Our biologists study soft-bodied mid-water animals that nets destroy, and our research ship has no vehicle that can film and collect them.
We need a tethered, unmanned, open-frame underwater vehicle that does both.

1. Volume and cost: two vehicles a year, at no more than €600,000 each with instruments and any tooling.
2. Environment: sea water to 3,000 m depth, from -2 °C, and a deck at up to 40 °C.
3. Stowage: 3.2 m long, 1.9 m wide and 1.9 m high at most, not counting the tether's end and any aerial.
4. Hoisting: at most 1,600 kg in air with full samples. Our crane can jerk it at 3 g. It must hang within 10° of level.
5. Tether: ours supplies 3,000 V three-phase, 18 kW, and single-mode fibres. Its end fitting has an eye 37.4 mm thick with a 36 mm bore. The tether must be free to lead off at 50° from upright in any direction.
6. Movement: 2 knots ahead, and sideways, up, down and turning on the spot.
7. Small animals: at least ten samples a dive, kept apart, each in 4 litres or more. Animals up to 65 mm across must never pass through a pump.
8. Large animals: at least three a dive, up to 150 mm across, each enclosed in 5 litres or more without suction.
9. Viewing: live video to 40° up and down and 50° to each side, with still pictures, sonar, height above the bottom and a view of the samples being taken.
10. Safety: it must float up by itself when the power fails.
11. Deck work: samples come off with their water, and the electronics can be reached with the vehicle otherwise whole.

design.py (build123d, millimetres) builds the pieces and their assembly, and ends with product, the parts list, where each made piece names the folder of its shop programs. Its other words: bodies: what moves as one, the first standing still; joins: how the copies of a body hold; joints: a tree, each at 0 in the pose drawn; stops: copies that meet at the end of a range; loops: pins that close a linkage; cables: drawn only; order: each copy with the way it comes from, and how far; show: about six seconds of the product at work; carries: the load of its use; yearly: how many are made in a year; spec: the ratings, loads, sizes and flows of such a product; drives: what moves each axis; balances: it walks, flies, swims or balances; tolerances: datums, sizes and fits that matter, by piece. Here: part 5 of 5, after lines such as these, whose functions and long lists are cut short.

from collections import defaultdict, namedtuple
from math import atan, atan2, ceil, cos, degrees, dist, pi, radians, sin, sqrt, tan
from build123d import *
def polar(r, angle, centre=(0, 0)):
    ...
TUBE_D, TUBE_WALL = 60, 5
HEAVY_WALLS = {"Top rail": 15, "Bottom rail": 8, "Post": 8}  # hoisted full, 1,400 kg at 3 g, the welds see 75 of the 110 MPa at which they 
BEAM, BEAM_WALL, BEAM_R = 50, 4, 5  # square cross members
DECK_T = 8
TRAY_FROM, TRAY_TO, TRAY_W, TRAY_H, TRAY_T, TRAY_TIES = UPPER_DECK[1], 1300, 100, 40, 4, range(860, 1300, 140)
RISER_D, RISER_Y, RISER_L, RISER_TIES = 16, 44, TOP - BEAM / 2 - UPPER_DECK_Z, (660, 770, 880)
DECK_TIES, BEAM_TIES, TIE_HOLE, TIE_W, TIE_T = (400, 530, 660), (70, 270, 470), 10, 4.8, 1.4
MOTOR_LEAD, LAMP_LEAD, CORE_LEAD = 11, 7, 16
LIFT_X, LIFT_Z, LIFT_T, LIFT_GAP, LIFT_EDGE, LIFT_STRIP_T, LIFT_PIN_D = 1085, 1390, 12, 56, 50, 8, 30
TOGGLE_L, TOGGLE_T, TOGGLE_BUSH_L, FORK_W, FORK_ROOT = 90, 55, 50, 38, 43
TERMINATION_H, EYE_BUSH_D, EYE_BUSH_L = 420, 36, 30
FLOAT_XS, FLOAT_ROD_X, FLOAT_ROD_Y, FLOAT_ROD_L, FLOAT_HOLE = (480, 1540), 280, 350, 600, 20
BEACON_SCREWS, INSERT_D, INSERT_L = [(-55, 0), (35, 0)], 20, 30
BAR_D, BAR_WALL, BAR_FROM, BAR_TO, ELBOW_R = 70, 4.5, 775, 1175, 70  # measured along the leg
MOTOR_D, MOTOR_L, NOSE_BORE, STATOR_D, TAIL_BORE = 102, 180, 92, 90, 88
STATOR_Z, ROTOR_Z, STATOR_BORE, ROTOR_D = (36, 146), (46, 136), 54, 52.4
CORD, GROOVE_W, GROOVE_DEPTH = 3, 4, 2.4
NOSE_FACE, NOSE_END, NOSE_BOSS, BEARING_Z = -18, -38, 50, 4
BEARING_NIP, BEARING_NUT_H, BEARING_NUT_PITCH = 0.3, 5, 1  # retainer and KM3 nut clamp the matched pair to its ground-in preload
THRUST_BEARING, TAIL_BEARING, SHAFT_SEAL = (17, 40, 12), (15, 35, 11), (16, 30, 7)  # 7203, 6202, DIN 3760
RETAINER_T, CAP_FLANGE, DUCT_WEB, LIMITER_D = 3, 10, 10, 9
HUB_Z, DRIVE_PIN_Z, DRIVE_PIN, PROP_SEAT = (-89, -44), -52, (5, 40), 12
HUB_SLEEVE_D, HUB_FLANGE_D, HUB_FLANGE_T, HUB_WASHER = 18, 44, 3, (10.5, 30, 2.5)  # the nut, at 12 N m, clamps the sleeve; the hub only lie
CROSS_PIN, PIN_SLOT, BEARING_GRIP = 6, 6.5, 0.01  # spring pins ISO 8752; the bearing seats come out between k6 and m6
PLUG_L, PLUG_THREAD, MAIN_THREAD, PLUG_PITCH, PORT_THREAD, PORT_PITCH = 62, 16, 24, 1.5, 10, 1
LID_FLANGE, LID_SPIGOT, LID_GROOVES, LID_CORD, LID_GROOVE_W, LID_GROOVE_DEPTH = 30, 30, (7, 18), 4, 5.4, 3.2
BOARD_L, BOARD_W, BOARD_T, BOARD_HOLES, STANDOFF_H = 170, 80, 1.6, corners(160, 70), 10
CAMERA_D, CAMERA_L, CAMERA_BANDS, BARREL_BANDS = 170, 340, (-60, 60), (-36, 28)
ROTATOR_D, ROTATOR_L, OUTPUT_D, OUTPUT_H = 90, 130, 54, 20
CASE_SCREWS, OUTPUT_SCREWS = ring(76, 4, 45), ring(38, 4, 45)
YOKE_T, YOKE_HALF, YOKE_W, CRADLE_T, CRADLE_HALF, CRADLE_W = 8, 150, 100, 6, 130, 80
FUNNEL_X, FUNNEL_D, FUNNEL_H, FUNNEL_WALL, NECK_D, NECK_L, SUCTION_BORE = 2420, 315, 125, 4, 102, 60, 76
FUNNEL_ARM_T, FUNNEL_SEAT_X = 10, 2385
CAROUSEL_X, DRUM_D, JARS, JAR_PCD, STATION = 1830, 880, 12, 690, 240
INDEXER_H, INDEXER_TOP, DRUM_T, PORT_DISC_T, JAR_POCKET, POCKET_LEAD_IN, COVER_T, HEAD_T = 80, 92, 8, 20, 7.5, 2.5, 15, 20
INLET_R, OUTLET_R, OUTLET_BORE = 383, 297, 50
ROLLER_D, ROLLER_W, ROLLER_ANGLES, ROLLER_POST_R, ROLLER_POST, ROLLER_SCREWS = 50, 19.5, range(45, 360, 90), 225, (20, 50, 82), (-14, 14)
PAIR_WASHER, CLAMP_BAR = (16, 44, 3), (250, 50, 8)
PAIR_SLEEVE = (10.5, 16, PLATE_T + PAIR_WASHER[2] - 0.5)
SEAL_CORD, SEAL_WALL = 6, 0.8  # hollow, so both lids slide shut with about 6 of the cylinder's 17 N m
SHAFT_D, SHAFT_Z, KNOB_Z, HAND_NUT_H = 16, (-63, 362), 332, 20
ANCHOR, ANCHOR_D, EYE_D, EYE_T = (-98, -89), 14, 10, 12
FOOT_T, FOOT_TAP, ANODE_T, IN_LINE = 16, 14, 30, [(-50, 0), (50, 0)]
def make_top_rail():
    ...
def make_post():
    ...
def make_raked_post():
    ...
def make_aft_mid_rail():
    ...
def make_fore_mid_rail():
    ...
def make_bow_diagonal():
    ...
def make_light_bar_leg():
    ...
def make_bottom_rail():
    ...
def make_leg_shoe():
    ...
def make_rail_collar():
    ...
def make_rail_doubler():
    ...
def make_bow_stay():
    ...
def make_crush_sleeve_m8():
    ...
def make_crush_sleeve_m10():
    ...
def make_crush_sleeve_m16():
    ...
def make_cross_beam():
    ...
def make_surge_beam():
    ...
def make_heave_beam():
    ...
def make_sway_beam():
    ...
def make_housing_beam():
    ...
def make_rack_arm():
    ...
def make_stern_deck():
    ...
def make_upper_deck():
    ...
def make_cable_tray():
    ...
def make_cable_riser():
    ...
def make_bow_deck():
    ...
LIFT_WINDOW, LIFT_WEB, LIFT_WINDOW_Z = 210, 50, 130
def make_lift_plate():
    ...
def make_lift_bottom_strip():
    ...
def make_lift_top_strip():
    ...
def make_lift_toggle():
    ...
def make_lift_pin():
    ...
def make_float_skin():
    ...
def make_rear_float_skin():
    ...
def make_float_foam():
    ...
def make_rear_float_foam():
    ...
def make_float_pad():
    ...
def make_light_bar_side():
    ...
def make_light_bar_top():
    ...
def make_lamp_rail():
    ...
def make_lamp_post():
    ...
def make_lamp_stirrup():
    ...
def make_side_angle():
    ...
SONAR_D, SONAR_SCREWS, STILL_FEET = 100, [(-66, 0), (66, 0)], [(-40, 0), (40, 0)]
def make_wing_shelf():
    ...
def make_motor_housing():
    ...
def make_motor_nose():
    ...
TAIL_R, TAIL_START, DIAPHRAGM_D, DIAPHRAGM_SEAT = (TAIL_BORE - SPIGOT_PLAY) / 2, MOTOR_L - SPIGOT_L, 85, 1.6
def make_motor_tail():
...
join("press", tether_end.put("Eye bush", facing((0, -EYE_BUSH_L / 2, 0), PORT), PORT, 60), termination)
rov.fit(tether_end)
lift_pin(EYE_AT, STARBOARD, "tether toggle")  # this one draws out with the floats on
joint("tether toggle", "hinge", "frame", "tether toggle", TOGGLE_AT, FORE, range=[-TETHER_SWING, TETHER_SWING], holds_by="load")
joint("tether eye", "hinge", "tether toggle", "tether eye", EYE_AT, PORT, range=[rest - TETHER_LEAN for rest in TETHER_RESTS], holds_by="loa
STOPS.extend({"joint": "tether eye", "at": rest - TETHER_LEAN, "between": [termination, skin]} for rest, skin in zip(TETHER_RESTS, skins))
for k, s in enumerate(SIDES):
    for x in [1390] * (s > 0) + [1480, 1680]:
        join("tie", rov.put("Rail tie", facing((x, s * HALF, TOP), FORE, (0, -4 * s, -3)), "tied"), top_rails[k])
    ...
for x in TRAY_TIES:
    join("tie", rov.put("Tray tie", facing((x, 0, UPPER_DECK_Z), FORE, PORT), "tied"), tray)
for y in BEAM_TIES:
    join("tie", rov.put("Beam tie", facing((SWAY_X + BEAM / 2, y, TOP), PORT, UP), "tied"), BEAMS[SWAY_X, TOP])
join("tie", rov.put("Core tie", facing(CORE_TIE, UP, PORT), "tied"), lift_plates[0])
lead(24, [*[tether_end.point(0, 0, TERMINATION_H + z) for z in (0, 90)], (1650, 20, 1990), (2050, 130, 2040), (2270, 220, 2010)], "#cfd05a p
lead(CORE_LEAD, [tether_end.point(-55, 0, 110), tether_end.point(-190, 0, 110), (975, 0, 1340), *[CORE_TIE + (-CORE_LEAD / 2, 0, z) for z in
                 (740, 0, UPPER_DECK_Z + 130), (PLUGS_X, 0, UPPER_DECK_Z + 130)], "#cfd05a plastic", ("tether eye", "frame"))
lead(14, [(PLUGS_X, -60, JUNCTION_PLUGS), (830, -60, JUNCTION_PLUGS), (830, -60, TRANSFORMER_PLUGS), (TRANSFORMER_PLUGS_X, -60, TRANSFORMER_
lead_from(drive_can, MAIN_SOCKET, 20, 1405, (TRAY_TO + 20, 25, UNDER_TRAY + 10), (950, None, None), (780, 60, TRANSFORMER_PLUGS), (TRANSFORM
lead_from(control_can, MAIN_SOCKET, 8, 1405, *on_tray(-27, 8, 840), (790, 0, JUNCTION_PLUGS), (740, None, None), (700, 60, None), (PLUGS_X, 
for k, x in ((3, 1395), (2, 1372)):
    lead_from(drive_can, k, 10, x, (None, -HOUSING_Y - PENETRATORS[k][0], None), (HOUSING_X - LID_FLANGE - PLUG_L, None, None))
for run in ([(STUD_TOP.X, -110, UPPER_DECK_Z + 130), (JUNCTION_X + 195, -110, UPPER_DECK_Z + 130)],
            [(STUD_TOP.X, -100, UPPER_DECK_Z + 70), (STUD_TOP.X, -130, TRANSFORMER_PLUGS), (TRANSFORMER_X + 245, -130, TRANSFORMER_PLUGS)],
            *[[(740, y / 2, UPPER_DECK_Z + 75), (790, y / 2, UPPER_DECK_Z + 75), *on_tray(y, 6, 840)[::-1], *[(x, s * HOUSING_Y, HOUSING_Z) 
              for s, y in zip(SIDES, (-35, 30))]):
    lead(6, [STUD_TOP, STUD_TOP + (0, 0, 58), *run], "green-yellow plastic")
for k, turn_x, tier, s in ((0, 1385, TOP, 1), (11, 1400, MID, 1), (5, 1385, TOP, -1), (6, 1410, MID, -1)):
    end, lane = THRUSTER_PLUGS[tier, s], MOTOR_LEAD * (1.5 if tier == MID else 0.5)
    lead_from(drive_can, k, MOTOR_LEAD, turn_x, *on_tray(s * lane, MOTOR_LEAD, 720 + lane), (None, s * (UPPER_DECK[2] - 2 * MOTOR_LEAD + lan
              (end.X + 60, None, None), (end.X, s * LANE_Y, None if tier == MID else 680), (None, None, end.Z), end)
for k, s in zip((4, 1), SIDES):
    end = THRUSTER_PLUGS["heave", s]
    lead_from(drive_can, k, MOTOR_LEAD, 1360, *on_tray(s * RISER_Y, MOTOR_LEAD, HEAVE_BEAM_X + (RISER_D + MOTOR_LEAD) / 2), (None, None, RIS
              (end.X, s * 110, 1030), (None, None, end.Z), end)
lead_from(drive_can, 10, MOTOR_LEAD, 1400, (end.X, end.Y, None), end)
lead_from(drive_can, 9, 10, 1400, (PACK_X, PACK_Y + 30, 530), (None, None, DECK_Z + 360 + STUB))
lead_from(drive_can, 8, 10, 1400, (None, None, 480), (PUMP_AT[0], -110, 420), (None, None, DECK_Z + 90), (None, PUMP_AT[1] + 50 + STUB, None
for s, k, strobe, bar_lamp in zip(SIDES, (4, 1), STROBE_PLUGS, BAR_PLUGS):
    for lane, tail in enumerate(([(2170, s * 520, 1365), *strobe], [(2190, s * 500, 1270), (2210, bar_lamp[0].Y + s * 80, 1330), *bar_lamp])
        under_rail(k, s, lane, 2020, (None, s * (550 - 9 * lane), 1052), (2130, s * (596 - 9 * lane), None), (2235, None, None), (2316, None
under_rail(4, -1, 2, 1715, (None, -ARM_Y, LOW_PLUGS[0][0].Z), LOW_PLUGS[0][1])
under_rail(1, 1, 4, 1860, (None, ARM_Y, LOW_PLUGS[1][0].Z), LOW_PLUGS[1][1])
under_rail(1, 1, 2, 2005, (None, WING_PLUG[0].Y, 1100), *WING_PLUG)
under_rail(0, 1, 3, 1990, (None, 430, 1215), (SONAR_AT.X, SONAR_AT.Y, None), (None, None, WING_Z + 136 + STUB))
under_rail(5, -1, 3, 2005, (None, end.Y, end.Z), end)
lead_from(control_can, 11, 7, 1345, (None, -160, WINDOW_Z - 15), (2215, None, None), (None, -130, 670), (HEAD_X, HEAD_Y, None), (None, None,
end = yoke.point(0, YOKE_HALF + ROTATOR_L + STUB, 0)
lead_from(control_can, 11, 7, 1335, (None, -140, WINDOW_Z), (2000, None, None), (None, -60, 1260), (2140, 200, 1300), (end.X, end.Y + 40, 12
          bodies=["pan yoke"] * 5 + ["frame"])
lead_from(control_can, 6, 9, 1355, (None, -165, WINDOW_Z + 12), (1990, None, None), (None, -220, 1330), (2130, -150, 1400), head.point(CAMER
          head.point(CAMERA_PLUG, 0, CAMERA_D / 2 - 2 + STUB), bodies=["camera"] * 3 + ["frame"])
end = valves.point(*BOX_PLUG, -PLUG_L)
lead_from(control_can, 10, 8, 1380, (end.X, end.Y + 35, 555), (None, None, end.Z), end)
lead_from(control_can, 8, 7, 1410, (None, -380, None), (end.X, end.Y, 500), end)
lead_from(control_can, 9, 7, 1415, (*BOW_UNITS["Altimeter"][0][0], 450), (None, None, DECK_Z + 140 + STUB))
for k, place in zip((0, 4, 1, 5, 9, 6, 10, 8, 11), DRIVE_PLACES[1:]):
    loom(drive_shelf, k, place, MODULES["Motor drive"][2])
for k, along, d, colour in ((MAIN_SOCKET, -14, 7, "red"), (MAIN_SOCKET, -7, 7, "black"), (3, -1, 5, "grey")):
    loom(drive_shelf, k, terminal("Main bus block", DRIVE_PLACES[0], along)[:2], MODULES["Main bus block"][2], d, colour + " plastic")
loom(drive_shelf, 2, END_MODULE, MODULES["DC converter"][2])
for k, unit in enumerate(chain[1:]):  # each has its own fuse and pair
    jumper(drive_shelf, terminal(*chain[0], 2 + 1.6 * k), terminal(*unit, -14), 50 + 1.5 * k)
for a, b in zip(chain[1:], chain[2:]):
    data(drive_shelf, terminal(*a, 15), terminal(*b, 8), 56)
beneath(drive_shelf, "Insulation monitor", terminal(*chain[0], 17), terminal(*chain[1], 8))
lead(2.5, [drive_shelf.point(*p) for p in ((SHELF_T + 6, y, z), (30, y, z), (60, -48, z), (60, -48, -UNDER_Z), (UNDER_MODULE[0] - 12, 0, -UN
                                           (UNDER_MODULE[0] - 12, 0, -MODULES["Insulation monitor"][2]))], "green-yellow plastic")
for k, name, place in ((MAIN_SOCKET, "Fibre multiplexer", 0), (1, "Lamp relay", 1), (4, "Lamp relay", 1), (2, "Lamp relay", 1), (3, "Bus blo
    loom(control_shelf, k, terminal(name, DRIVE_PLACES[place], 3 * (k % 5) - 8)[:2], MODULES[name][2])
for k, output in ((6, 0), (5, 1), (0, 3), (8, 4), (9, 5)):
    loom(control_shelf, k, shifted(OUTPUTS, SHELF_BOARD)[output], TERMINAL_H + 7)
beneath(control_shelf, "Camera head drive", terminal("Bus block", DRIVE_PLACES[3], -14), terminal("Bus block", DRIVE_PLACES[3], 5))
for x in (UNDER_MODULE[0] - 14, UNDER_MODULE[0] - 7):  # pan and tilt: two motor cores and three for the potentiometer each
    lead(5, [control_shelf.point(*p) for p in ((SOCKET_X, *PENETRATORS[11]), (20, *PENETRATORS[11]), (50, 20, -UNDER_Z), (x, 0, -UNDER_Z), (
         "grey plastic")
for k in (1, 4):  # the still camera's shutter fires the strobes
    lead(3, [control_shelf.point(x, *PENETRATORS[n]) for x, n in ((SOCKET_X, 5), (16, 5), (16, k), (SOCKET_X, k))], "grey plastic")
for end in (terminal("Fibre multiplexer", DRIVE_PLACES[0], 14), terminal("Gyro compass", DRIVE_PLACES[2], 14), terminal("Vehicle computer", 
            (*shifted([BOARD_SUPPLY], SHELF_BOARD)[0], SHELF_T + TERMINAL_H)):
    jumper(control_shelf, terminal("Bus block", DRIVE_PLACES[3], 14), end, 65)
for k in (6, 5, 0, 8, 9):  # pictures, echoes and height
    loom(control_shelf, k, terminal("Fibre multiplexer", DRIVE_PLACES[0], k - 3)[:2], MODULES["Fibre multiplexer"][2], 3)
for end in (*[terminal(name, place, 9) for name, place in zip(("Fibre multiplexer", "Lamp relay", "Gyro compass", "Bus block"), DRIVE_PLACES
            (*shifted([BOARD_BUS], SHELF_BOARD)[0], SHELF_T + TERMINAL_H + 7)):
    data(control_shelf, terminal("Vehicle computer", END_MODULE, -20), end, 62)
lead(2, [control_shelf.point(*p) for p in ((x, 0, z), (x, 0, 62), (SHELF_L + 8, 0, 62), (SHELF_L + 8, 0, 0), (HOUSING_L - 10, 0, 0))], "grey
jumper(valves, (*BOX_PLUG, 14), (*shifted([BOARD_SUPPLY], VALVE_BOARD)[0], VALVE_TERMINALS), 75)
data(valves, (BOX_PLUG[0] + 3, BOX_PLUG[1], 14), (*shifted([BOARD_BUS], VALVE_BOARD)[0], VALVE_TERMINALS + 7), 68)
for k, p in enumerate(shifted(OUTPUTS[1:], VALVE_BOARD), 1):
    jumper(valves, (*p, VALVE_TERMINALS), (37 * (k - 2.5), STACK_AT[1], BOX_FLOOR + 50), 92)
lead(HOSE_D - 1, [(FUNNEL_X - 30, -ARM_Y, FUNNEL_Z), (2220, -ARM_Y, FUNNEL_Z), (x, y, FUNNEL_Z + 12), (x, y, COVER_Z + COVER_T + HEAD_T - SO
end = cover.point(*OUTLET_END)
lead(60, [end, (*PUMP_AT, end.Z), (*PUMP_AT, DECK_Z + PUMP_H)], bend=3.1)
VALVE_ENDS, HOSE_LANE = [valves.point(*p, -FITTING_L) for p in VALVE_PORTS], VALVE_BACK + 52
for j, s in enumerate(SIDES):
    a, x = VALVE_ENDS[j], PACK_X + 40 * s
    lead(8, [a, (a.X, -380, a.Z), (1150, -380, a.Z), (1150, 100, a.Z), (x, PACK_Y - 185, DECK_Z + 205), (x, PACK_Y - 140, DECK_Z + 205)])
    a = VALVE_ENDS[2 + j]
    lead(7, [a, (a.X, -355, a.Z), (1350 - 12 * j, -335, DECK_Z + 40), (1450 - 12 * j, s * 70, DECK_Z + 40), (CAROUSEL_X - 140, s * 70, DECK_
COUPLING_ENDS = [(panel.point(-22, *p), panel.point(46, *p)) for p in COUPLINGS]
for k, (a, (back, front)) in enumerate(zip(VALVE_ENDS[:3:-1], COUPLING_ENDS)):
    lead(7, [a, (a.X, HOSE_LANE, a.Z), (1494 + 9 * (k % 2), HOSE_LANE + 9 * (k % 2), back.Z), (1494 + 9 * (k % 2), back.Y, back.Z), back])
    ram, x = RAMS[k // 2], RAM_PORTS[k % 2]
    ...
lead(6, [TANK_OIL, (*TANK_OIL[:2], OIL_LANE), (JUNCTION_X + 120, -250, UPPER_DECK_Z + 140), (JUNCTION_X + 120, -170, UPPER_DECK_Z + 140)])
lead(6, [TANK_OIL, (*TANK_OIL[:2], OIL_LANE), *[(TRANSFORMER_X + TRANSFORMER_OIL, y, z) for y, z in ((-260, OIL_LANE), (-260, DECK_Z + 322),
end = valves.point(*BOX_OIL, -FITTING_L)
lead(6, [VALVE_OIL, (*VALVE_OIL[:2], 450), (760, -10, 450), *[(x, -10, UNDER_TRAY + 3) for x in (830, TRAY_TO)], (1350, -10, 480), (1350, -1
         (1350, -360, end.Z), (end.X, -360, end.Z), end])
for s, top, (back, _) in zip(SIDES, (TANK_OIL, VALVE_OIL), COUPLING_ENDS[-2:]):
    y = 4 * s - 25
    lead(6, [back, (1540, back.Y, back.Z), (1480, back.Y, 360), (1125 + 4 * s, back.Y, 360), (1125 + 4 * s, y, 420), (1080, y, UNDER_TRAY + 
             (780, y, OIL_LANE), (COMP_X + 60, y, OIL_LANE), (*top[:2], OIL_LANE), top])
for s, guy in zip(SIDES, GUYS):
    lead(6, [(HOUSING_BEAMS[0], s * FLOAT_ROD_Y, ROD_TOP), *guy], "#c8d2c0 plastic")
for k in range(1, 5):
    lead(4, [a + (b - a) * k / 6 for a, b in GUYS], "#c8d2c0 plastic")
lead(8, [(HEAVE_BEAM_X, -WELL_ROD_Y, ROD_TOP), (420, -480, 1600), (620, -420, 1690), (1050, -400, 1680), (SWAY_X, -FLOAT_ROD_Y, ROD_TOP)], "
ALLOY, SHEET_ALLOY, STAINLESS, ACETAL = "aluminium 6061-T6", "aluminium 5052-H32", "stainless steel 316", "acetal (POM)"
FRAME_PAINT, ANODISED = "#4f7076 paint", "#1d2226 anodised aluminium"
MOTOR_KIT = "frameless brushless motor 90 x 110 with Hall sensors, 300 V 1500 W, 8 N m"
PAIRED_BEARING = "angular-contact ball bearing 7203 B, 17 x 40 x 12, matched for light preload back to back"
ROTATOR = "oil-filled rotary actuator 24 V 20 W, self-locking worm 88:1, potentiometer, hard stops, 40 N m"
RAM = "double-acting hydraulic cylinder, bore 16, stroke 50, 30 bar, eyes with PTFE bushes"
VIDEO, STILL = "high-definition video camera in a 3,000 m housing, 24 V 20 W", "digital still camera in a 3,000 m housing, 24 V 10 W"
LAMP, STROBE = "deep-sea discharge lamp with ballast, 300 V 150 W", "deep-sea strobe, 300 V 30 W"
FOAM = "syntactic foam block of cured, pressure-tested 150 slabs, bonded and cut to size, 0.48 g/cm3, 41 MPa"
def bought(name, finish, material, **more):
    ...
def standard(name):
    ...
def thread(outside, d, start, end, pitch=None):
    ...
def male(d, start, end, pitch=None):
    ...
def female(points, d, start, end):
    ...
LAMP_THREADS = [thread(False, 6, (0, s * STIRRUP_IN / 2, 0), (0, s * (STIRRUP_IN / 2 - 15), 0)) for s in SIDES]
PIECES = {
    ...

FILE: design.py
    "Hose coupler": bought("rubber hose coupler 60 with two band clamps", "black rubber", "rubber EPDM", grams=110),
    "Roller axle": bought("shoulder screw ISO 7379 10 x 20, M8, thread lock", "stainless steel", STAINLESS, threads=male(8, 0, -13)),
    "Inlet spring": bought("crest-to-crest wave spring 77 x 85, free length 12, 40 N at 6", "stainless steel", STAINLESS),
    "Outlet spring": bought("crest-to-crest wave spring 51 x 59, free length 12, 30 N at 6", "stainless steel", STAINLESS),
    "Outlet elbow": bought("PVC street elbow 60 x 5", "dark grey plastic", "PVC"),
    "Valve stack": bought("valve island with five solenoid valves 24 V 12 W and a relief valve, O-ring ports", "aluminium", ALLOY, grams=3500),
    "Stud standoff": bought("hexagon spacer M3 x 10 with stud", "stainless steel", STAINLESS, threads=female([(0, 0)], 3, STANDOFF_H, 3) + male(3, 0, -6)),
    "Hose fitting": bought("hydraulic hose fitting M10x1 with bonded seal", "stainless steel", STAINLESS, threads=male(PORT_THREAD, 0, -10, PORT_PITCH)),
    "Relief valve": bought("relief valve M16x1.5 with bonded seal, opens to the sea at 0.7 bar, 15 l/min at 1 bar", "stainless steel", STAINLESS, threads=male(PLUG_THREAD, 0, -12, PLUG_PITCH)),
    "Window seal": bought("O-ring 305 x 3, laid round its groove", "black rubber", "rubber NBR"),
    "Quick coupling": bought("bulkhead quick coupling DN4, self-sealing, M12", "stainless steel", STAINLESS, threads=male(12, 0, -22)),
    "Stator": bought(MOTOR_KIT, "copper", "electrical steel M270-35A", grams=3000),
    "Thrust bearing inner": bought(PAIRED_BEARING, "steel", "bearing steel 100Cr6", grams=20),
    "Thrust bearing outer": bought(PAIRED_BEARING, "steel", "bearing steel 100Cr6", grams=45),
    "Bearing nut": bought("bearing lock nut KM3, M17x1, thread lock", "steel", "steel", threads=[thread(False, NUT_THREAD, (0, 0, 0), (0, 0, BEARING_NUT_H), BEARING_NUT_PITCH)]),
    "Nose seal": bought("ORING 87x3", "black rubber", "rubber NBR"),
    "Shaft seal": bought("spring-loaded shaft seal DIN 3760 16 x 30 x 7, pressure type with a second lip", "black rubber", "rubber FKM"),
    "Rotor": bought(MOTOR_KIT, "steel", "steel", grams=1250),
    "Tail bearing inner": bought("deep-groove ball bearing 6202, 15 x 35 x 11", "steel", "bearing steel 100Cr6"),
    "Tail bearing outer": bought("deep-groove ball bearing 6202, 15 x 35 x 11", "steel", "bearing steel 100Cr6"),
    "Tail seal": bought("ORING 83x3", "black rubber", "rubber NBR"),
    "Fill valve": bought("self-sealing oil fill valve M10x1 with bonded seal and cap", "stainless steel", STAINLESS, threads=male(PORT_THREAD, 0, -10, PORT_PITCH)),
    "Diaphragm": bought("rolling diaphragm, bore 76, piston 66, top hat", "black rubber", "rubber NBR"),
    "Duct sleeve": bought("compression limiter sleeve 6.4 x 9 x 10", "stainless steel", STAINLESS),
    "Drive pin": bought("slotted spring pin ISO 8752 5 x 40", "stainless steel", "stainless spring steel 301"),
    "Hub washer": bought("large washer ISO 7093 10.5 x 30 x 2.5", "stainless steel", STAINLESS),
    "Rotator": bought(ROTATOR, ANODISED, ALLOY, grams=2300, threads=female(CASE_SCREWS, 6, 0, -12)),
    "Rotator output": bought(ROTATOR, "stainless steel", STAINLESS, grams=600, threads=female(OUTPUT_SCREWS, 6, OUTPUT_H, OUTPUT_H - 13)),
    "Pan stop": bought("rubber buffer 20 x 18 with M8 stud", "black rubber", "rubber CR", grams=20, threads=male(8, 0, -23)),
    "Tilt pivot": bought("shoulder screw ISO 7379 12 x 25, M10", "stainless steel", STAINLESS, threads=male(10, 0, -16)),
    "Video camera": bought(VIDEO, ANODISED, ALLOY, grams=11000),
    "Video port": bought(VIDEO, "#16242e plastic", "glass", grams=500),
    "Camera band": bought("worm-drive band clamp 180-200, sleeved", "#d9d514 paint", STAINLESS, flexible=True),
    "Barrel band": bought("worm-drive band clamp 160-180", "stainless steel", STAINLESS, flexible=True),
    "Still camera": bought(STILL, "#56707c paint", ALLOY, grams=3800, threads=[thread(False, 8, (STILL_Z, y, z), (STILL_Z - 14, y, z)) for z, y in STILL_FEET]),
    "Still port": bought(STILL, "#3d5663 plastic", "glass", grams=150),
    "Sonar": bought("scanning sonar 675 kHz, 24 V 10 W", ANODISED, ALLOY, grams=4000, threads=female(SONAR_SCREWS, 8, 0, FOOT_TAP)),
    "Funnel band": bought("constant-tension worm-drive band clamp 120-140, with disc springs, set to 500 N at 3 of travel", "stainless steel", STAINLESS, flexible=True),
    "Lamp": bought(LAMP, ANODISED, ALLOY, grams=1500, threads=LAMP_THREADS),
    "Lamp glass": bought(LAMP, "#fffbe0 plastic", "glass", grams=170),
    "Strobe": bought(STROBE, ANODISED, ALLOY, grams=1900, threads=LAMP_THREADS),
    "Strobe glass": bought(STROBE, "#1c3340 plastic", "glass", grams=250),
    "Crank pin": bought("slotted spring pin ISO 8752 6 x 28", "stainless steel", "stainless spring steel 301"),
    "Lid cylinder": bought(RAM, "stainless steel", STAINLESS, grams=380),
    "Lid piston": bought(RAM, "stainless steel", STAINLESS, grams=90),
    "Crank screw": bought("shoulder screw ISO 7379 10 x 16, M8, thread lock", "stainless steel", STAINLESS, threads=male(8, 0, -13)),
    "Pair washer": bought("rubber washer 16 x 44 x 3, 60 Shore A", "black rubber", "rubber EPDM"),
    "Pair sleeve": bought("compression limiter sleeve 10.5 x 16 x 22.5", "stainless steel", STAINLESS),

    "Lid seal": bought("hollow O-ring 186 x 6, wall 0.8, 50 Shore A, vented", "black rubber", "rubber EPDM", tube=SEAL_CORD),
    "Lid pin": bought("slotted spring pin ISO 8752 6 x 50", "stainless steel", "stainless spring steel 301"),
    "Shaft cap": bought("rubber end cap for a 16 rod, 26 x 30, vented", "black rubber", "rubber EPDM"),
    "Lid plug": bought("hand drain plug M12 with face O-ring", "white plastic", "PA6", threads=male(DRAIN_THREAD, 0, -20)),
    "Hand nut": bought("star knob 56, M10 through", "#c9dde0 plastic", "PA6", threads=female([(0, 0)], 10, 0, HAND_NUT_H)),
    "Tether termination": bought("potted tether termination with eye and bend limiter, 100 kN", "#cfd05a plastic", STAINLESS, grams=6500),
    "Eye bush": bought("plain bush ISO 4379 30 x 36 x 30", "bronze", "phosphor bronze"),
    "Toggle bush": bought("plain bush ISO 4379 30 x 36 x 50", "bronze", "phosphor bronze"),
    "Safety pin": bought("slotted spring pin ISO 8752 4 x 30", "stainless steel", "stainless spring steel 301"),
    "Float foam": bought(FOAM, "#c9c9a0 plastic", "resin", grams=190400),
    "Rear float foam": bought(FOAM + ", with two wells", "#c9c9a0 plastic", "resin", grams=179500),
    "Trim foam": bought("syntactic foam slab 110 thick, cut to size, 0.48 g/cm3, 41 MPa", "#3a4547 plastic", "resin", grams=25800),
    "Foam insert": bought("bonding insert M8, 20 x 30, ribbed", "stainless steel", STAINLESS, threads=female([(0, 0)], 8, INSERT_L, 0)),
    "Beacon": bought("recovery beacon with whip aerial and stainless foot, self-powered", "#dfe6c0 plastic", "PVC", grams=500),
    "Rail tie": bought("cable tie 7.6 x 380", "black plastic", "PA6", flexible=True),
    "Bar tie": bought("cable tie 7.6 x 300", "black plastic", "PA6", flexible=True),
    "Riser tie": bought("cable tie 4.8 x 150", "black plastic", "PA6", flexible=True),
    "Deck tie": bought("cable tie 4.8 x 120", "black plastic", "PA6", flexible=True),
    "Tray tie": bought("cable tie 4.8 x 360", "black plastic", "PA6", flexible=True),
    "Beam tie": bought("cable tie 4.8 x 250", "black plastic", "PA6", flexible=True),
    "Core tie": bought("cable tie 4.8 x 200", "black plastic", "PA6", flexible=True),
    "Bolt M10x80": standard("ISO4017 M10x80"),
    "Bolt M10x90": standard("ISO4017 M10x90"),
    "Bolt M10x100": standard("ISO4017 M10x100"),
    "Bolt M8x25": standard("ISO4017 M8x25"),
    "Bolt M8x30": standard("ISO4017 M8x30"),
    "Bolt M8x35": standard("ISO4017 M8x35"),
    "Nylon patch bolt M8x35": standard("ISO4017 M8x35"),
    "Bolt M8x40, thread lock": standard("ISO4017 M8x40"),
    "Bolt M8x55, thread lock": standard("ISO4017 M8x55"),
    "Bolt M8x130, thread lock": standard("ISO4017 M8x130"),
    "Cap nut": standard("DIN1587 M10"),
    "Float rod": standard("ROD M16x600"),
    "Gasket screw": standard("TAPPING 3.5x13"),
    "Lift nut": standard("ISO4035 M20x1.5"),
    "Lock nut M10": standard("ISO7040 M10"),
    "Lock nut M16": standard("ISO7040 M16"),
    "Lock nut M8": standard("ISO7040 M8"),
    "Nut M10, thread lock": standard("ISO4032 M10"),
    "Panel nut": standard("ISO4035 M12"),
    "Plunger clip": standard("DIN6799 8"),
    "Post clip": standard("DIN6799 12"),
    "Screw M3x6": standard("ISO4762 M3x6"),
    "Screw M3x8": standard("ISO4762 M3x8"),
    "Screw M4x10, thread lock": standard("ISO4762 M4x10"),
    "Screw M5x20, thread lock": standard("ISO4762 M5x20"),
    "Screw M6x16, thread lock": standard("ISO4762 M6x16"),
    "Screw M6x20, thread lock": standard("ISO4762 M6x20"),
    "Screw M6x25": standard("ISO4762 M6x25"),
    "Screw M6x30": standard("ISO4762 M6x30"),
    "Screw M6x35": standard("ISO4762 M6x35"),
    "Screw M8x20, thread lock": standard("ISO4762 M8x20"),
    "Screw M8x25, thread lock": standard("ISO4762 M8x25"),
    "Screw M8x35": standard("ISO4762 M8x35"),
    "Screw M8x45, thread lock": standard("ISO4762 M8x45"),
    "Screw M8x70, thread lock": standard("ISO4762 M8x70"),
    "Sunk screw M5x16, thread lock": standard("ISO10642 M5x16"),
    "Tie rod": standard("ROD M8x310"),
    "Washer M10": standard("ISO7089 M10"),
    "Washer M16": standard("ISO7089 M16"),
    "Washer M20": standard("ISO7089 M20"),
    "Washer M4": standard("ISO7089 M4"),
    "Washer M6": standard("ISO7089 M6"),
    "Washer M8": standard("ISO7089 M8"),
}


def copies(name, piece):
    return [place * piece for place in AT[name]]


if __name__ == "__main__":
    assembly = Compound(children=[
        *copies("Bottom rail", make_bottom_rail()),  # Bottom rail
        *copies("Post", make_post()),  # Post
        *copies("Aft mid rail", make_aft_mid_rail()),  # Aft mid rail
        *copies("Fore mid rail", make_fore_mid_rail()),  # Fore mid rail
        *copies("Raked post", make_raked_post()),  # Raked post
        *copies("Bow diagonal", make_bow_diagonal()),  # Bow diagonal
        *copies("Leg shoe", make_leg_shoe()),  # Leg shoe
        *copies("Bolt M10x90", make_bolt(10, 90)),  # Bolt M10x90
        *copies("Washer M10", make_washer(10)),  # Washer M10
        *copies("Lock nut M10", make_nut(10)),  # Lock nut M10
        *copies("Top rail", make_top_rail()),  # Top rail
        *copies("Rail doubler", make_rail_doubler()),  # Rail doubler
        *copies("Rail collar", make_rail_collar()),  # Rail collar
        *copies("Bow stay", make_bow_stay()),  # Bow stay
        *copies("Light bar leg", make_light_bar_leg()),  # Light bar leg
        *copies("Side angle", make_side_angle()),  # Side angle
        *copies("Cross beam", make_cross_beam()),  # Cross beam
        *copies("Surge beam", make_surge_beam()),  # Surge beam
        *copies("Crush sleeve M8", make_crush_sleeve_m8()),  # Crush sleeve M8
        *copies("Crush sleeve M16", make_crush_sleeve_m16()),  # Crush sleeve M16
        *copies("Heave beam", make_heave_beam()),  # Heave beam
        *copies("Sway beam", make_sway_beam()),  # Sway beam
        *copies("Housing beam", make_housing_beam()),  # Housing beam
        *copies("Crush sleeve M10", make_crush_sleeve_m10()),  # Crush sleeve M10
        *copies("Lift plate", make_lift_plate()),  # Lift plate
        *copies("Lift bottom strip", make_lift_bottom_strip()),  # Lift bottom strip
        *copies("Lift top strip", make_lift_top_strip()),  # Lift top strip
        *copies("Stern deck", make_stern_deck()),  # Stern deck
        *copies("Upper deck", make_upper_deck()),  # Upper deck
        *copies("Cable tray", make_cable_tray()),  # Cable tray
        *copies("Cable riser", make_cable_riser()),  # Cable riser
        *copies("Bow deck", make_bow_deck()),  # Bow deck
        *copies("Wing shelf", make_wing_shelf()),  # Wing shelf
        *copies("Head cheek", make_head_cheek()),  # Head cheek
        *copies("Head shelf", make_head_shelf()),  # Head shelf
        *copies("Light bar top", make_light_bar_top()),  # Light bar top
        *copies("Weld elbow", make_weld_elbow()),  # Weld elbow
        *copies("Light bar side", make_light_bar_side()),  # Light bar side
        *copies("Lamp rail", make_lamp_rail()),  # Lamp rail
        *copies("Lamp post", make_lamp_post()),  # Lamp post
        *copies("Top rail plug", make_rail_plug(HEAVY_WALLS["Top rail"], 40)),  # Top rail plug
        *copies("Rail plug", make_rail_plug(HEAVY_WALLS["Bottom rail"], TUBE_D)),  # Rail plug
        *copies("Pressure housing", make_pressure_housing()),  # Pressure housing
        *copies("Connector cap", make_connector_cap()),  # Connector cap
        *copies("Cap seal", make_o_ring(195.5, LID_CORD)),  # Cap seal
        *copies("Connector", make_connector(PLUG_THREAD, 26, 14)),  # Connector
        *copies("Signal connector", make_connector(PLUG_THREAD, 22, 12)),  # Signal connector
        *copies("Power inlet", make_connector(MAIN_THREAD, 34, 22)),  # Power inlet
        *copies("Optical penetrator", make_connector(MAIN_THREAD, 29, 12)),  # Optical penetrator
        *copies("Washer M6", make_washer(6)),  # Washer M6
        *copies("Screw M6x16, thread lock", make_screw(6, 16)),  # Screw M6x16, thread lock
        *copies("Electronics shelf", make_electronics_shelf()),  # Electronics shelf
        *copies("Heat rail", make_heat_rail()),  # Heat rail
        *copies("Shelf ring", make_shelf_ring()),  # Shelf ring
        *copies("Screw M4x10, thread lock", make_screw(4, 10)),  # Screw M4x10, thread lock
        *copies("Bus block", make_module("Bus block")),  # Bus block
        *copies("Main bus block", make_module("Main bus block")),  # Main bus block
        *copies("Insulation monitor", make_module("Insulation monitor")),  # Insulation monitor
        *copies("Motor drive", make_module("Motor drive")),  # Motor drive
        *copies("DC converter", make_module("DC converter")),  # DC converter
        *copies("Screw M8x45, thread lock", make_screw(8, 45)),  # Screw M8x45, thread lock
        *copies("Heat putty", make_heat_putty()),  # Heat putty
        *copies("Blank cap", make_blank_cap()),  # Blank cap
        *copies("Port plug", make_port_plug()),  # Port plug
        *copies("Saddle liner", make_saddle_liner()),  # Saddle liner
        *copies("Strap sleeve", make_strap_sleeve()),  # Strap sleeve
        *copies("Housing saddle", make_housing_saddle()),  # Housing saddle
        *copies("Screw M8x70, thread lock", make_screw(8, 70)),  # Screw M8x70, thread lock
        *copies("Housing strap", make_housing_strap()),  # Housing strap
        *copies("Fibre multiplexer", make_module("Fibre multiplexer")),  # Fibre multiplexer
        *copies("Lamp relay", make_module("Lamp relay")),  # Lamp relay
        *copies("Camera head drive", make_module("Camera head drive")),  # Camera head drive
        *copies("Gyro compass", make_module("Gyro compass")),  # Gyro compass
        *copies("Vehicle computer", make_module("Vehicle computer")),  # Vehicle computer
        *copies("Standoff", make_standoff(0)),  # Standoff
        *copies("Screw M3x8", make_screw(3, 8)),  # Screw M3x8
        *copies("Switch board", make_switch_board()),  # Switch board
        *copies("Screw M3x6", make_screw(3, 6)),  # Screw M3x6
        *copies("Depth gauge", make_depth_gauge()),  # Depth gauge
        *copies("Transformer", make_transformer()),  # Transformer
        *copies("Screw M8x20, thread lock", make_screw(8, 20)),  # Screw M8x20, thread lock
        *copies("Compensator", make_compensator("Compensator")),  # Compensator
        *copies("Tank compensator", make_compensator("Tank compensator")),  # Tank compensator
        *copies("Trim weight", make_trim_weight()),  # Trim weight
        *copies("Anode", make_anode()),  # Anode
        *copies("Junction box", make_junction_box()),  # Junction box
        *copies("Hydraulic pack", make_hydraulic_pack()),  # Hydraulic pack
        *copies("Suction pump", make_suction_pump()),  # Suction pump
        *copies("Indexer", make_indexer()),  # Indexer
        *copies("Indexer table", make_indexer_table()),  # Indexer table
        *copies("Altimeter", make_altimeter()),  # Altimeter
        *copies("Jar camera", make_jar_camera()),  # Jar camera
        *copies("Bolt M8x25", make_bolt(8, 25)),  # Bolt M8x25
        *copies("Bolt M8x40, thread lock", make_bolt(8, 40)),  # Bolt M8x40, thread lock
        *copies("Bolt M8x55, thread lock", make_bolt(8, 55)),  # Bolt M8x55, thread lock
        *copies("Bolt M8x130, thread lock", make_bolt(8, 130)),  # Bolt M8x130, thread lock
        *copies("Washer M8", make_washer(8)),  # Washer M8
        *copies("Lock nut M8", make_nut(8)),  # Lock nut M8
        *copies("Hose coupler", make_hose_coupler()),  # Hose coupler
        *copies("Roller post", make_roller_post()),  # Roller post
        *copies("Drum roller", make_drum_roller()),  # Drum roller
        *copies("Roller axle", make_shoulder_screw(10, 20, 8, 13)),  # Roller axle
        *copies("Drum plate", make_drum_plate()),  # Drum plate
        *copies("Drum pillar", make_drum_pillar()),  # Drum pillar
        *copies("Jar knob", make_jar_knob()),  # Jar knob
        *copies("Jar spring", make_jar_spring()),  # Jar spring
        *copies("Jar plunger", make_jar_plunger()),  # Jar plunger
        *copies("Jar base", make_jar_base()),  # Jar base
        *copies("Jar tube", make_jar_tube()),  # Jar tube
        *copies("Port disc", make_port_disc()),  # Port disc
        *copies("Jar gasket", make_jar_gasket()),  # Jar gasket
        *copies("Strainer", make_strainer()),  # Strainer
        *copies("Gasket screw", make_tapping_screw()),  # Gasket screw
        *copies("Screw M8x25, thread lock", make_screw(8, 25)),  # Screw M8x25, thread lock
        *copies("Screw M8x35", make_screw(8, 35)),  # Screw M8x35
        *copies("Cover post", make_cover_post()),  # Cover post
        *copies("Carousel cover", make_carousel_cover()),  # Carousel cover
        *copies("Suction head", make_suction_head()),  # Suction head
        *copies("Inlet shoe", make_inlet_shoe()),  # Inlet shoe
        *copies("Outlet shoe", make_outlet_shoe()),  # Outlet shoe
        *copies("Inlet spring", make_wave_spring(SUCTION_BORE)),  # Inlet spring
        *copies("Outlet spring", make_wave_spring(OUTLET_BORE)),  # Outlet spring
        *copies("Screw M6x35", make_screw(6, 35)),  # Screw M6x35
        *copies("Outlet elbow", make_outlet_elbow()),  # Outlet elbow
        *copies("Valve box", make_valve_box()),  # Valve box
        *copies("Valve stack", make_valve_stack()),  # Valve stack
        *copies("Screw M6x20, thread lock", make_screw(6, 20)),  # Screw M6x20, thread lock
        *copies("Stud standoff", make_standoff(6)),  # Stud standoff
        *copies("Hose fitting", make_hose_fitting()),  # Hose fitting
        *copies("Relief valve", make_relief_valve()),  # Relief valve
        *copies("Window seal", make_window_seal()),  # Window seal
        *copies("Valve window", make_valve_window()),  # Valve window
        *copies("Screw M6x30", make_screw(6, 30)),  # Screw M6x30
        *copies("Coupling panel", make_coupling_panel()),  # Coupling panel
        *copies("Quick coupling", make_quick_coupling()),  # Quick coupling
        *copies("Panel nut", make_nut(12, 6)),  # Panel nut
        *copies("Plunger clip", make_clip(PLUNGER_GROOVE[0], 16, 1, 6.5)),  # Plunger clip
        *copies("Motor housing", make_motor_housing()),  # Motor housing
        *copies("Stator", make_race(STATOR_BORE, STATOR_D - 0.06, STATOR_Z[1] - STATOR_Z[0])),  # Stator
        *copies("Motor shaft", make_motor_shaft()),  # Motor shaft
        *copies("Thrust bearing inner", make_bearing_ring(THRUST_BEARING, False)),  # Thrust bearing inner
        *copies("Thrust bearing outer", make_bearing_ring(THRUST_BEARING, True)),  # Thrust bearing outer
        *copies("Bearing nut", make_bearing_nut()),  # Bearing nut
        *copies("Motor nose", make_motor_nose()),  # Motor nose
        *copies("Nose seal", make_o_ring(87, CORD)),  # Nose seal
        *copies("Bearing retainer", make_bearing_retainer()),  # Bearing retainer
        *copies("Shaft seal", make_race(*SHAFT_SEAL)),  # Shaft seal
        *copies("Rotor", make_race(20.05, ROTOR_D, ROTOR_Z[1] - ROTOR_Z[0])),  # Rotor
        *copies("Tail bearing inner", make_bearing_ring(TAIL_BEARING, False)),  # Tail bearing inner
        *copies("Tail bearing outer", make_bearing_ring(TAIL_BEARING, True)),  # Tail bearing outer
        *copies("Motor tail", make_motor_tail()),  # Motor tail
        *copies("Tail seal", make_o_ring(83, CORD)),  # Tail seal
        *copies("Fill valve", make_fill_valve()),  # Fill valve
        *copies("Washer M4", make_washer(4)),  # Washer M4
        *copies("Sunk screw M5x16, thread lock", make_sunk_screw()),  # Sunk screw M5x16, thread lock
        *copies("Diaphragm", make_diaphragm()),  # Diaphragm
        *copies("Oil piston", make_oil_piston()),  # Oil piston
        *copies("Oil spring", make_oil_spring()),  # Oil spring
        *copies("Tail cap", make_tail_cap()),  # Tail cap
        *copies("Screw M5x20, thread lock", make_screw(5, 20)),  # Screw M5x20, thread lock
        *copies("Duct", make_duct()),  # Duct
        *copies("Duct sleeve", make_ring(6.4, LIMITER_D, DUCT_WEB)),  # Duct sleeve
        *copies("Hub sleeve", make_hub_sleeve()),  # Hub sleeve
        *copies("Drive pin", make_spring_pin(*DRIVE_PIN)),  # Drive pin
        *copies("Hub washer", make_ring(*HUB_WASHER)),  # Hub washer
        *copies("Left propeller", make_left_propeller()),  # Left propeller
        *copies("Thruster saddle", make_thruster_saddle()),  # Thruster saddle
        *copies("Heave saddle", make_heave_saddle()),  # Heave saddle
        *copies("Saddle cap", make_saddle_cap()),  # Saddle cap
        *copies("Right propeller", make_right_propeller()),  # Right propeller
        *copies("Rotator", make_rotator()),  # Rotator
        *copies("Rotator output", make_rotator_output()),  # Rotator output
        *copies("Pan stop", make_pan_stop()),  # Pan stop
        *copies("Pan yoke", make_pan_yoke()),  # Pan yoke
        *copies("Tilt bush", make_tilt_bush()),  # Tilt bush
        *copies("Camera cradle", make_camera_cradle()),  # Camera cradle
        *copies("Camera seat", make_camera_seat()),  # Camera seat
        *copies("Tilt pivot", make_shoulder_screw(12, 25, 10, 16)),  # Tilt pivot
        *copies("Nut M10, thread lock", make_nut(10, 8.4)),  # Nut M10, thread lock
        *copies("Video camera", make_video_camera()),  # Video camera
        *copies("Video port", make_glass(132, 20)),  # Video port
        *copies("Camera band", make_band(CAMERA_D, CRADLE_T)),  # Camera band
        *copies("Barrel band", make_barrel_band()),  # Barrel band
        *copies("Still camera", make_still_camera()),  # Still camera
        *copies("Still port", make_glass(92, 2)),  # Still port
        *copies("Sonar", make_sonar()),  # Sonar
        *copies("Funnel arm", make_funnel_arm()),  # Funnel arm
        *copies("Funnel seat", make_funnel_seat()),  # Funnel seat
        *copies("Screw M6x25", make_screw(6, 25)),  # Screw M6x25
        *copies("Funnel neck", make_funnel_neck()),  # Funnel neck
        *copies("Funnel", make_funnel()),  # Funnel
        *copies("Funnel band", make_band(NECK_D, FUNNEL_ARM_T, sprung=True)),  # Funnel band
        *copies("Bolt M8x30", make_bolt(8, 30)),  # Bolt M8x30
        *copies("Lamp stirrup", make_lamp_stirrup()),  # Lamp stirrup
        *copies("Lamp", make_lamp()),  # Lamp
        *copies("Lamp glass", make_glass(LAMP_D - 12, 8)),  # Lamp glass
        *copies("Strobe", make_strobe()),  # Strobe
        *copies("Strobe glass", make_glass(STROBE_D - 12, 8)),  # Strobe glass
        *copies("Bolt M8x35", make_bolt(8, 35)),  # Bolt M8x35
        *copies("Nylon patch bolt M8x35", make_bolt(8, 35)),  # Nylon patch bolt M8x35
        *copies("Rack arm", make_rack_arm()),  # Rack arm
        *copies("Bolt M10x80", make_bolt(10, 80)),  # Bolt M10x80
        *copies("Sampler bottom plate", make_sampler_bottom_plate()),  # Sampler bottom plate
        *copies("Sampler top plate", make_sampler_top_plate()),  # Sampler top plate
        *copies("Shaft bush", make_shaft_bush()),  # Shaft bush
        *copies("Canister tube", make_canister_tube()),  # Canister tube
        *copies("Sampler web", make_sampler_web()),  # Sampler web
        *copies("Clamp bar", make_clamp_bar()),  # Clamp bar

        *copies("Pair washer", make_ring(*PAIR_WASHER)),  # Pair washer
        *copies("Pair sleeve", make_ring(*PAIR_SLEEVE)),  # Pair sleeve
        *copies("Bolt M10x100", make_bolt(10, 100)),  # Bolt M10x100
        *copies("Cylinder post", make_cylinder_post()),  # Cylinder post
        *copies("Lid shaft", make_lid_shaft()),  # Lid shaft
        *copies("Lid crank", make_lid_crank()),  # Lid crank
        *copies("Crank pin", make_spring_pin(CROSS_PIN, CRANK_W)),  # Crank pin
        *copies("Lid cylinder", make_lid_cylinder()),  # Lid cylinder
        *copies("Lid piston", make_lid_piston()),  # Lid piston
        *copies("Post clip", make_clip(CLIP_ROOT, 23, 1.3, 10.4)),  # Post clip
        *copies("Crank screw", make_shoulder_screw(EYE_D, 16, 8, 13)),  # Crank screw
        *copies("Lid seal", make_lid_seal()),  # Lid seal
        *copies("Canister lid", make_canister_lid()),  # Canister lid
        *copies("Lid pin", make_spring_pin(CROSS_PIN, 50)),  # Lid pin
        *copies("Shaft cap", make_shaft_cap()),  # Shaft cap
        *copies("Lid plug", make_lid_plug()),  # Lid plug
        *copies("Washer M16", make_washer(16)),  # Washer M16
        *copies("Lid spring", make_lid_spring()),  # Lid spring
        *copies("Hand nut", make_hand_nut()),  # Hand nut
        *copies("Cap nut", make_cap_nut()),  # Cap nut
        *copies("Tie rod", make_rod(8, TIE_ROD_L)),  # Tie rod
        *copies("Lid keeper", make_lid_keeper()),  # Lid keeper
        *copies("Lift toggle", make_lift_toggle()),  # Lift toggle
        *copies("Toggle bush", make_race(LIFT_PIN_D + 0.1, EYE_BUSH_D + 0.06, TOGGLE_BUSH_L)),  # Toggle bush
        *copies("Tether termination", make_tether_termination()),  # Tether termination
        *copies("Eye bush", make_race(LIFT_PIN_D + 0.1, EYE_BUSH_D + 0.06, EYE_BUSH_L)),  # Eye bush
        *copies("Lift pin", make_lift_pin()),  # Lift pin
        *copies("Washer M20", make_washer(20)),  # Washer M20
        *copies("Lift nut", make_nut(20, 10)),  # Lift nut
        *copies("Safety pin", make_spring_pin(4, 30)),  # Safety pin
        *copies("Float pad", make_float_pad()),  # Float pad
        *copies("Float skin", make_float_skin()),  # Float skin
        *copies("Rear float skin", make_rear_float_skin()),  # Rear float skin
        *copies("Float foam", make_float_foam()),  # Float foam
        *copies("Rear float foam", make_rear_float_foam()),  # Rear float foam
        *copies("Float rod", make_rod(16, FLOAT_ROD_L)),  # Float rod
        *copies("Lock nut M16", make_nut(16)),  # Lock nut M16
        *copies("Trim foam", make_trim_foam()),  # Trim foam
        *copies("Foam insert", make_ring(8, INSERT_D, INSERT_L)),  # Foam insert
        *copies("Beacon", make_beacon()),  # Beacon
        *copies("Rail tie", make_cable_tie(TUBE_D, 46, 73, 7.6)),  # Rail tie
        *copies("Bar tie", make_cable_tie(BAR_D, 18, 44, 7.6)),  # Bar tie
        *copies("Riser tie", make_cable_tie(RISER_D, MOTOR_LEAD, (RISER_D + MOTOR_LEAD) / 2, TIE_W)),  # Riser tie
        *copies("Deck tie", make_flat_tie(2 * MOTOR_LEAD, DECK_T, 2 * MOTOR_LEAD - 1, MOTOR_LEAD)),  # Deck tie
        *copies("Tray tie", make_flat_tie(TRAY_W, TRAY_H, TRAY_W - 2, MOTOR_LEAD)),  # Tray tie
        *copies("Beam tie", make_flat_tie(BEAM, BEAM, 5 * LAMP_LEAD, LAMP_LEAD)),  # Beam tie
        *copies("Core tie", make_flat_tie(LIFT_WEB + 0.2, LIFT_T, CORE_LEAD / 2, CORE_LEAD)),  # Core tie
    ])

ROLLED = {j["name"]: -360 / JARS * (2 * ROLLER_POST_R + ROLLER_POST[0] + ROLLER_W) / ROLLER_D for j in JOINTS if j["name"].startswith("roller")}
SURGE, HEAVE = ([j["name"] for j in JOINTS if j["name"].endswith(word)] for word in ("surge", "heave"))
OPEN, CLOSED = ({j["name"]: j["range"][end] for j in JOINTS if j["type"] == "slide"} for end in (1, 0))
product = {
    "name": "Deep-sea science ROV (underwater vehicle, 3,000 m)",
    "yearly": 2,
    "pieces": PIECES,
    "bodies": BODIES,
    "joins": JOINS,
    "joints": JOINTS,
    "stops": STOPS,
    "loops": LOOPS,
    "drives": DRIVES,
    # 3,000 V three-phase, 3.5 A: deck unit, tether, junction box, transformer. The stop button and its contactor are on deck and cut this rail.
    # 300 V DC, unearthed, 60 A and 100 A for 10 s; the loads take 51 A, 55 A at peak as the computer caps the motor drives at 45 A: transformer's rectifier and fuse, 16 mm2 lead, power inlet, main bus block.
    #   From there, one fuse, motor drive and lead (three phases, earth and Hall lines) for each of the seven thrusters (5.9 A, 12 A peak), the hydraulic
    #   pack (2.5 A) and the suction pump (2 A); the DC converter (2 A); and, by the first link lead, the lamp relay (3 A), whose two split leads feed five lamps
    #   and two strobes. The insulation monitor watches this rail against earth; its alarm, or its silence, opens the contactor on deck.
    # 24 V DC, 25 A: DC converter, second link lead (its plugs fit no 300 V socket), bus block in the control housing; it feeds computer, multiplexer, gyro,
    #   both switch boards and the camera head drive, which has an H-bridge (0.8 A) and a potentiometer input each for pan and tilt. The board in the housing
    #   switches video camera, still camera, sonar, jar camera and altimeter; that in the valve pack five solenoids of 0.5 A.
    # Data: tether fibres, junction box, optical penetrator, multiplexer (with cameras, sonar and altimeter), computer; RS-485 from there to drives, boards,
    #   relay, monitor and gyro. The still camera triggers the strobes by a pair in the lamp leads. A lost link zeroes thrust.
    # Oil, 30 bar: hydraulic pack, valve pack, then two hoses to the indexer and, through the coupling panel, two to each lid cylinder.
    "cables": CABLES,
    "order": rov.steps,
    "balances": True,
    "show": [{"move": {**dict.fromkeys(SURGE, 1080), "tilt": 50, **OPEN}, "seconds": 1.5, "light": True},
             {"move": {"sway": 720, "pan": -55, "tilt": 10}, "seconds": 1.5},
             {"move": {**dict.fromkeys(HEAVE, 1080), "pan": 25, "tilt": -12, **CLOSED}, "seconds": 2},
             {"move": {**dict.fromkeys(SURGE, 2160), "carousel": 360 / JARS, **ROLLED, "pan": 0, "tilt": 0}, "seconds": 1.5}],
    "tolerances": {piece: {"features": [{"at": [r, 0, z], "size": size, "ra": 0.8} for r, z, size in seats]} for piece, seats in (
        ("Motor shaft", [(THRUST_SEAT, BEARING_Z + 12, "js6"), (TAIL_SEAT, TAIL_START + 6, "js6")]),
        ("Motor nose", [(THRUST_BEARING[1] / 2, BEARING_Z + 12, "H7"), (SHAFT_SEAL[1] / 2, NOSE_END + 4, "H8")]),
        ("Motor tail", [(TAIL_BEARING[1] / 2, TAIL_START + 6, "H7")]))},
    # The water in full samplers, on deck.
    "carries": [{"on": ["Drum plate-1"], "newtons": 620}, {"on": ["Sampler bottom plate-1", "Sampler bottom plate-2"], "newtons": 250}],
    "spec": {"grams": 1165000, "depth_m": 3000, "volts": 300, "watts": 18000, "ip": 68, "use": "outdoor, wet", "celsius": [-2, 40],
             "flows": [{"of": "sea water", "bar": 0.2, "open": {"carousel": 0},
                        **{end: stood(cover.point(*polar(r, STATION), COVER_T)) for end, r in (("in", INLET_R), ("out", OUTLET_R))}}]},
}
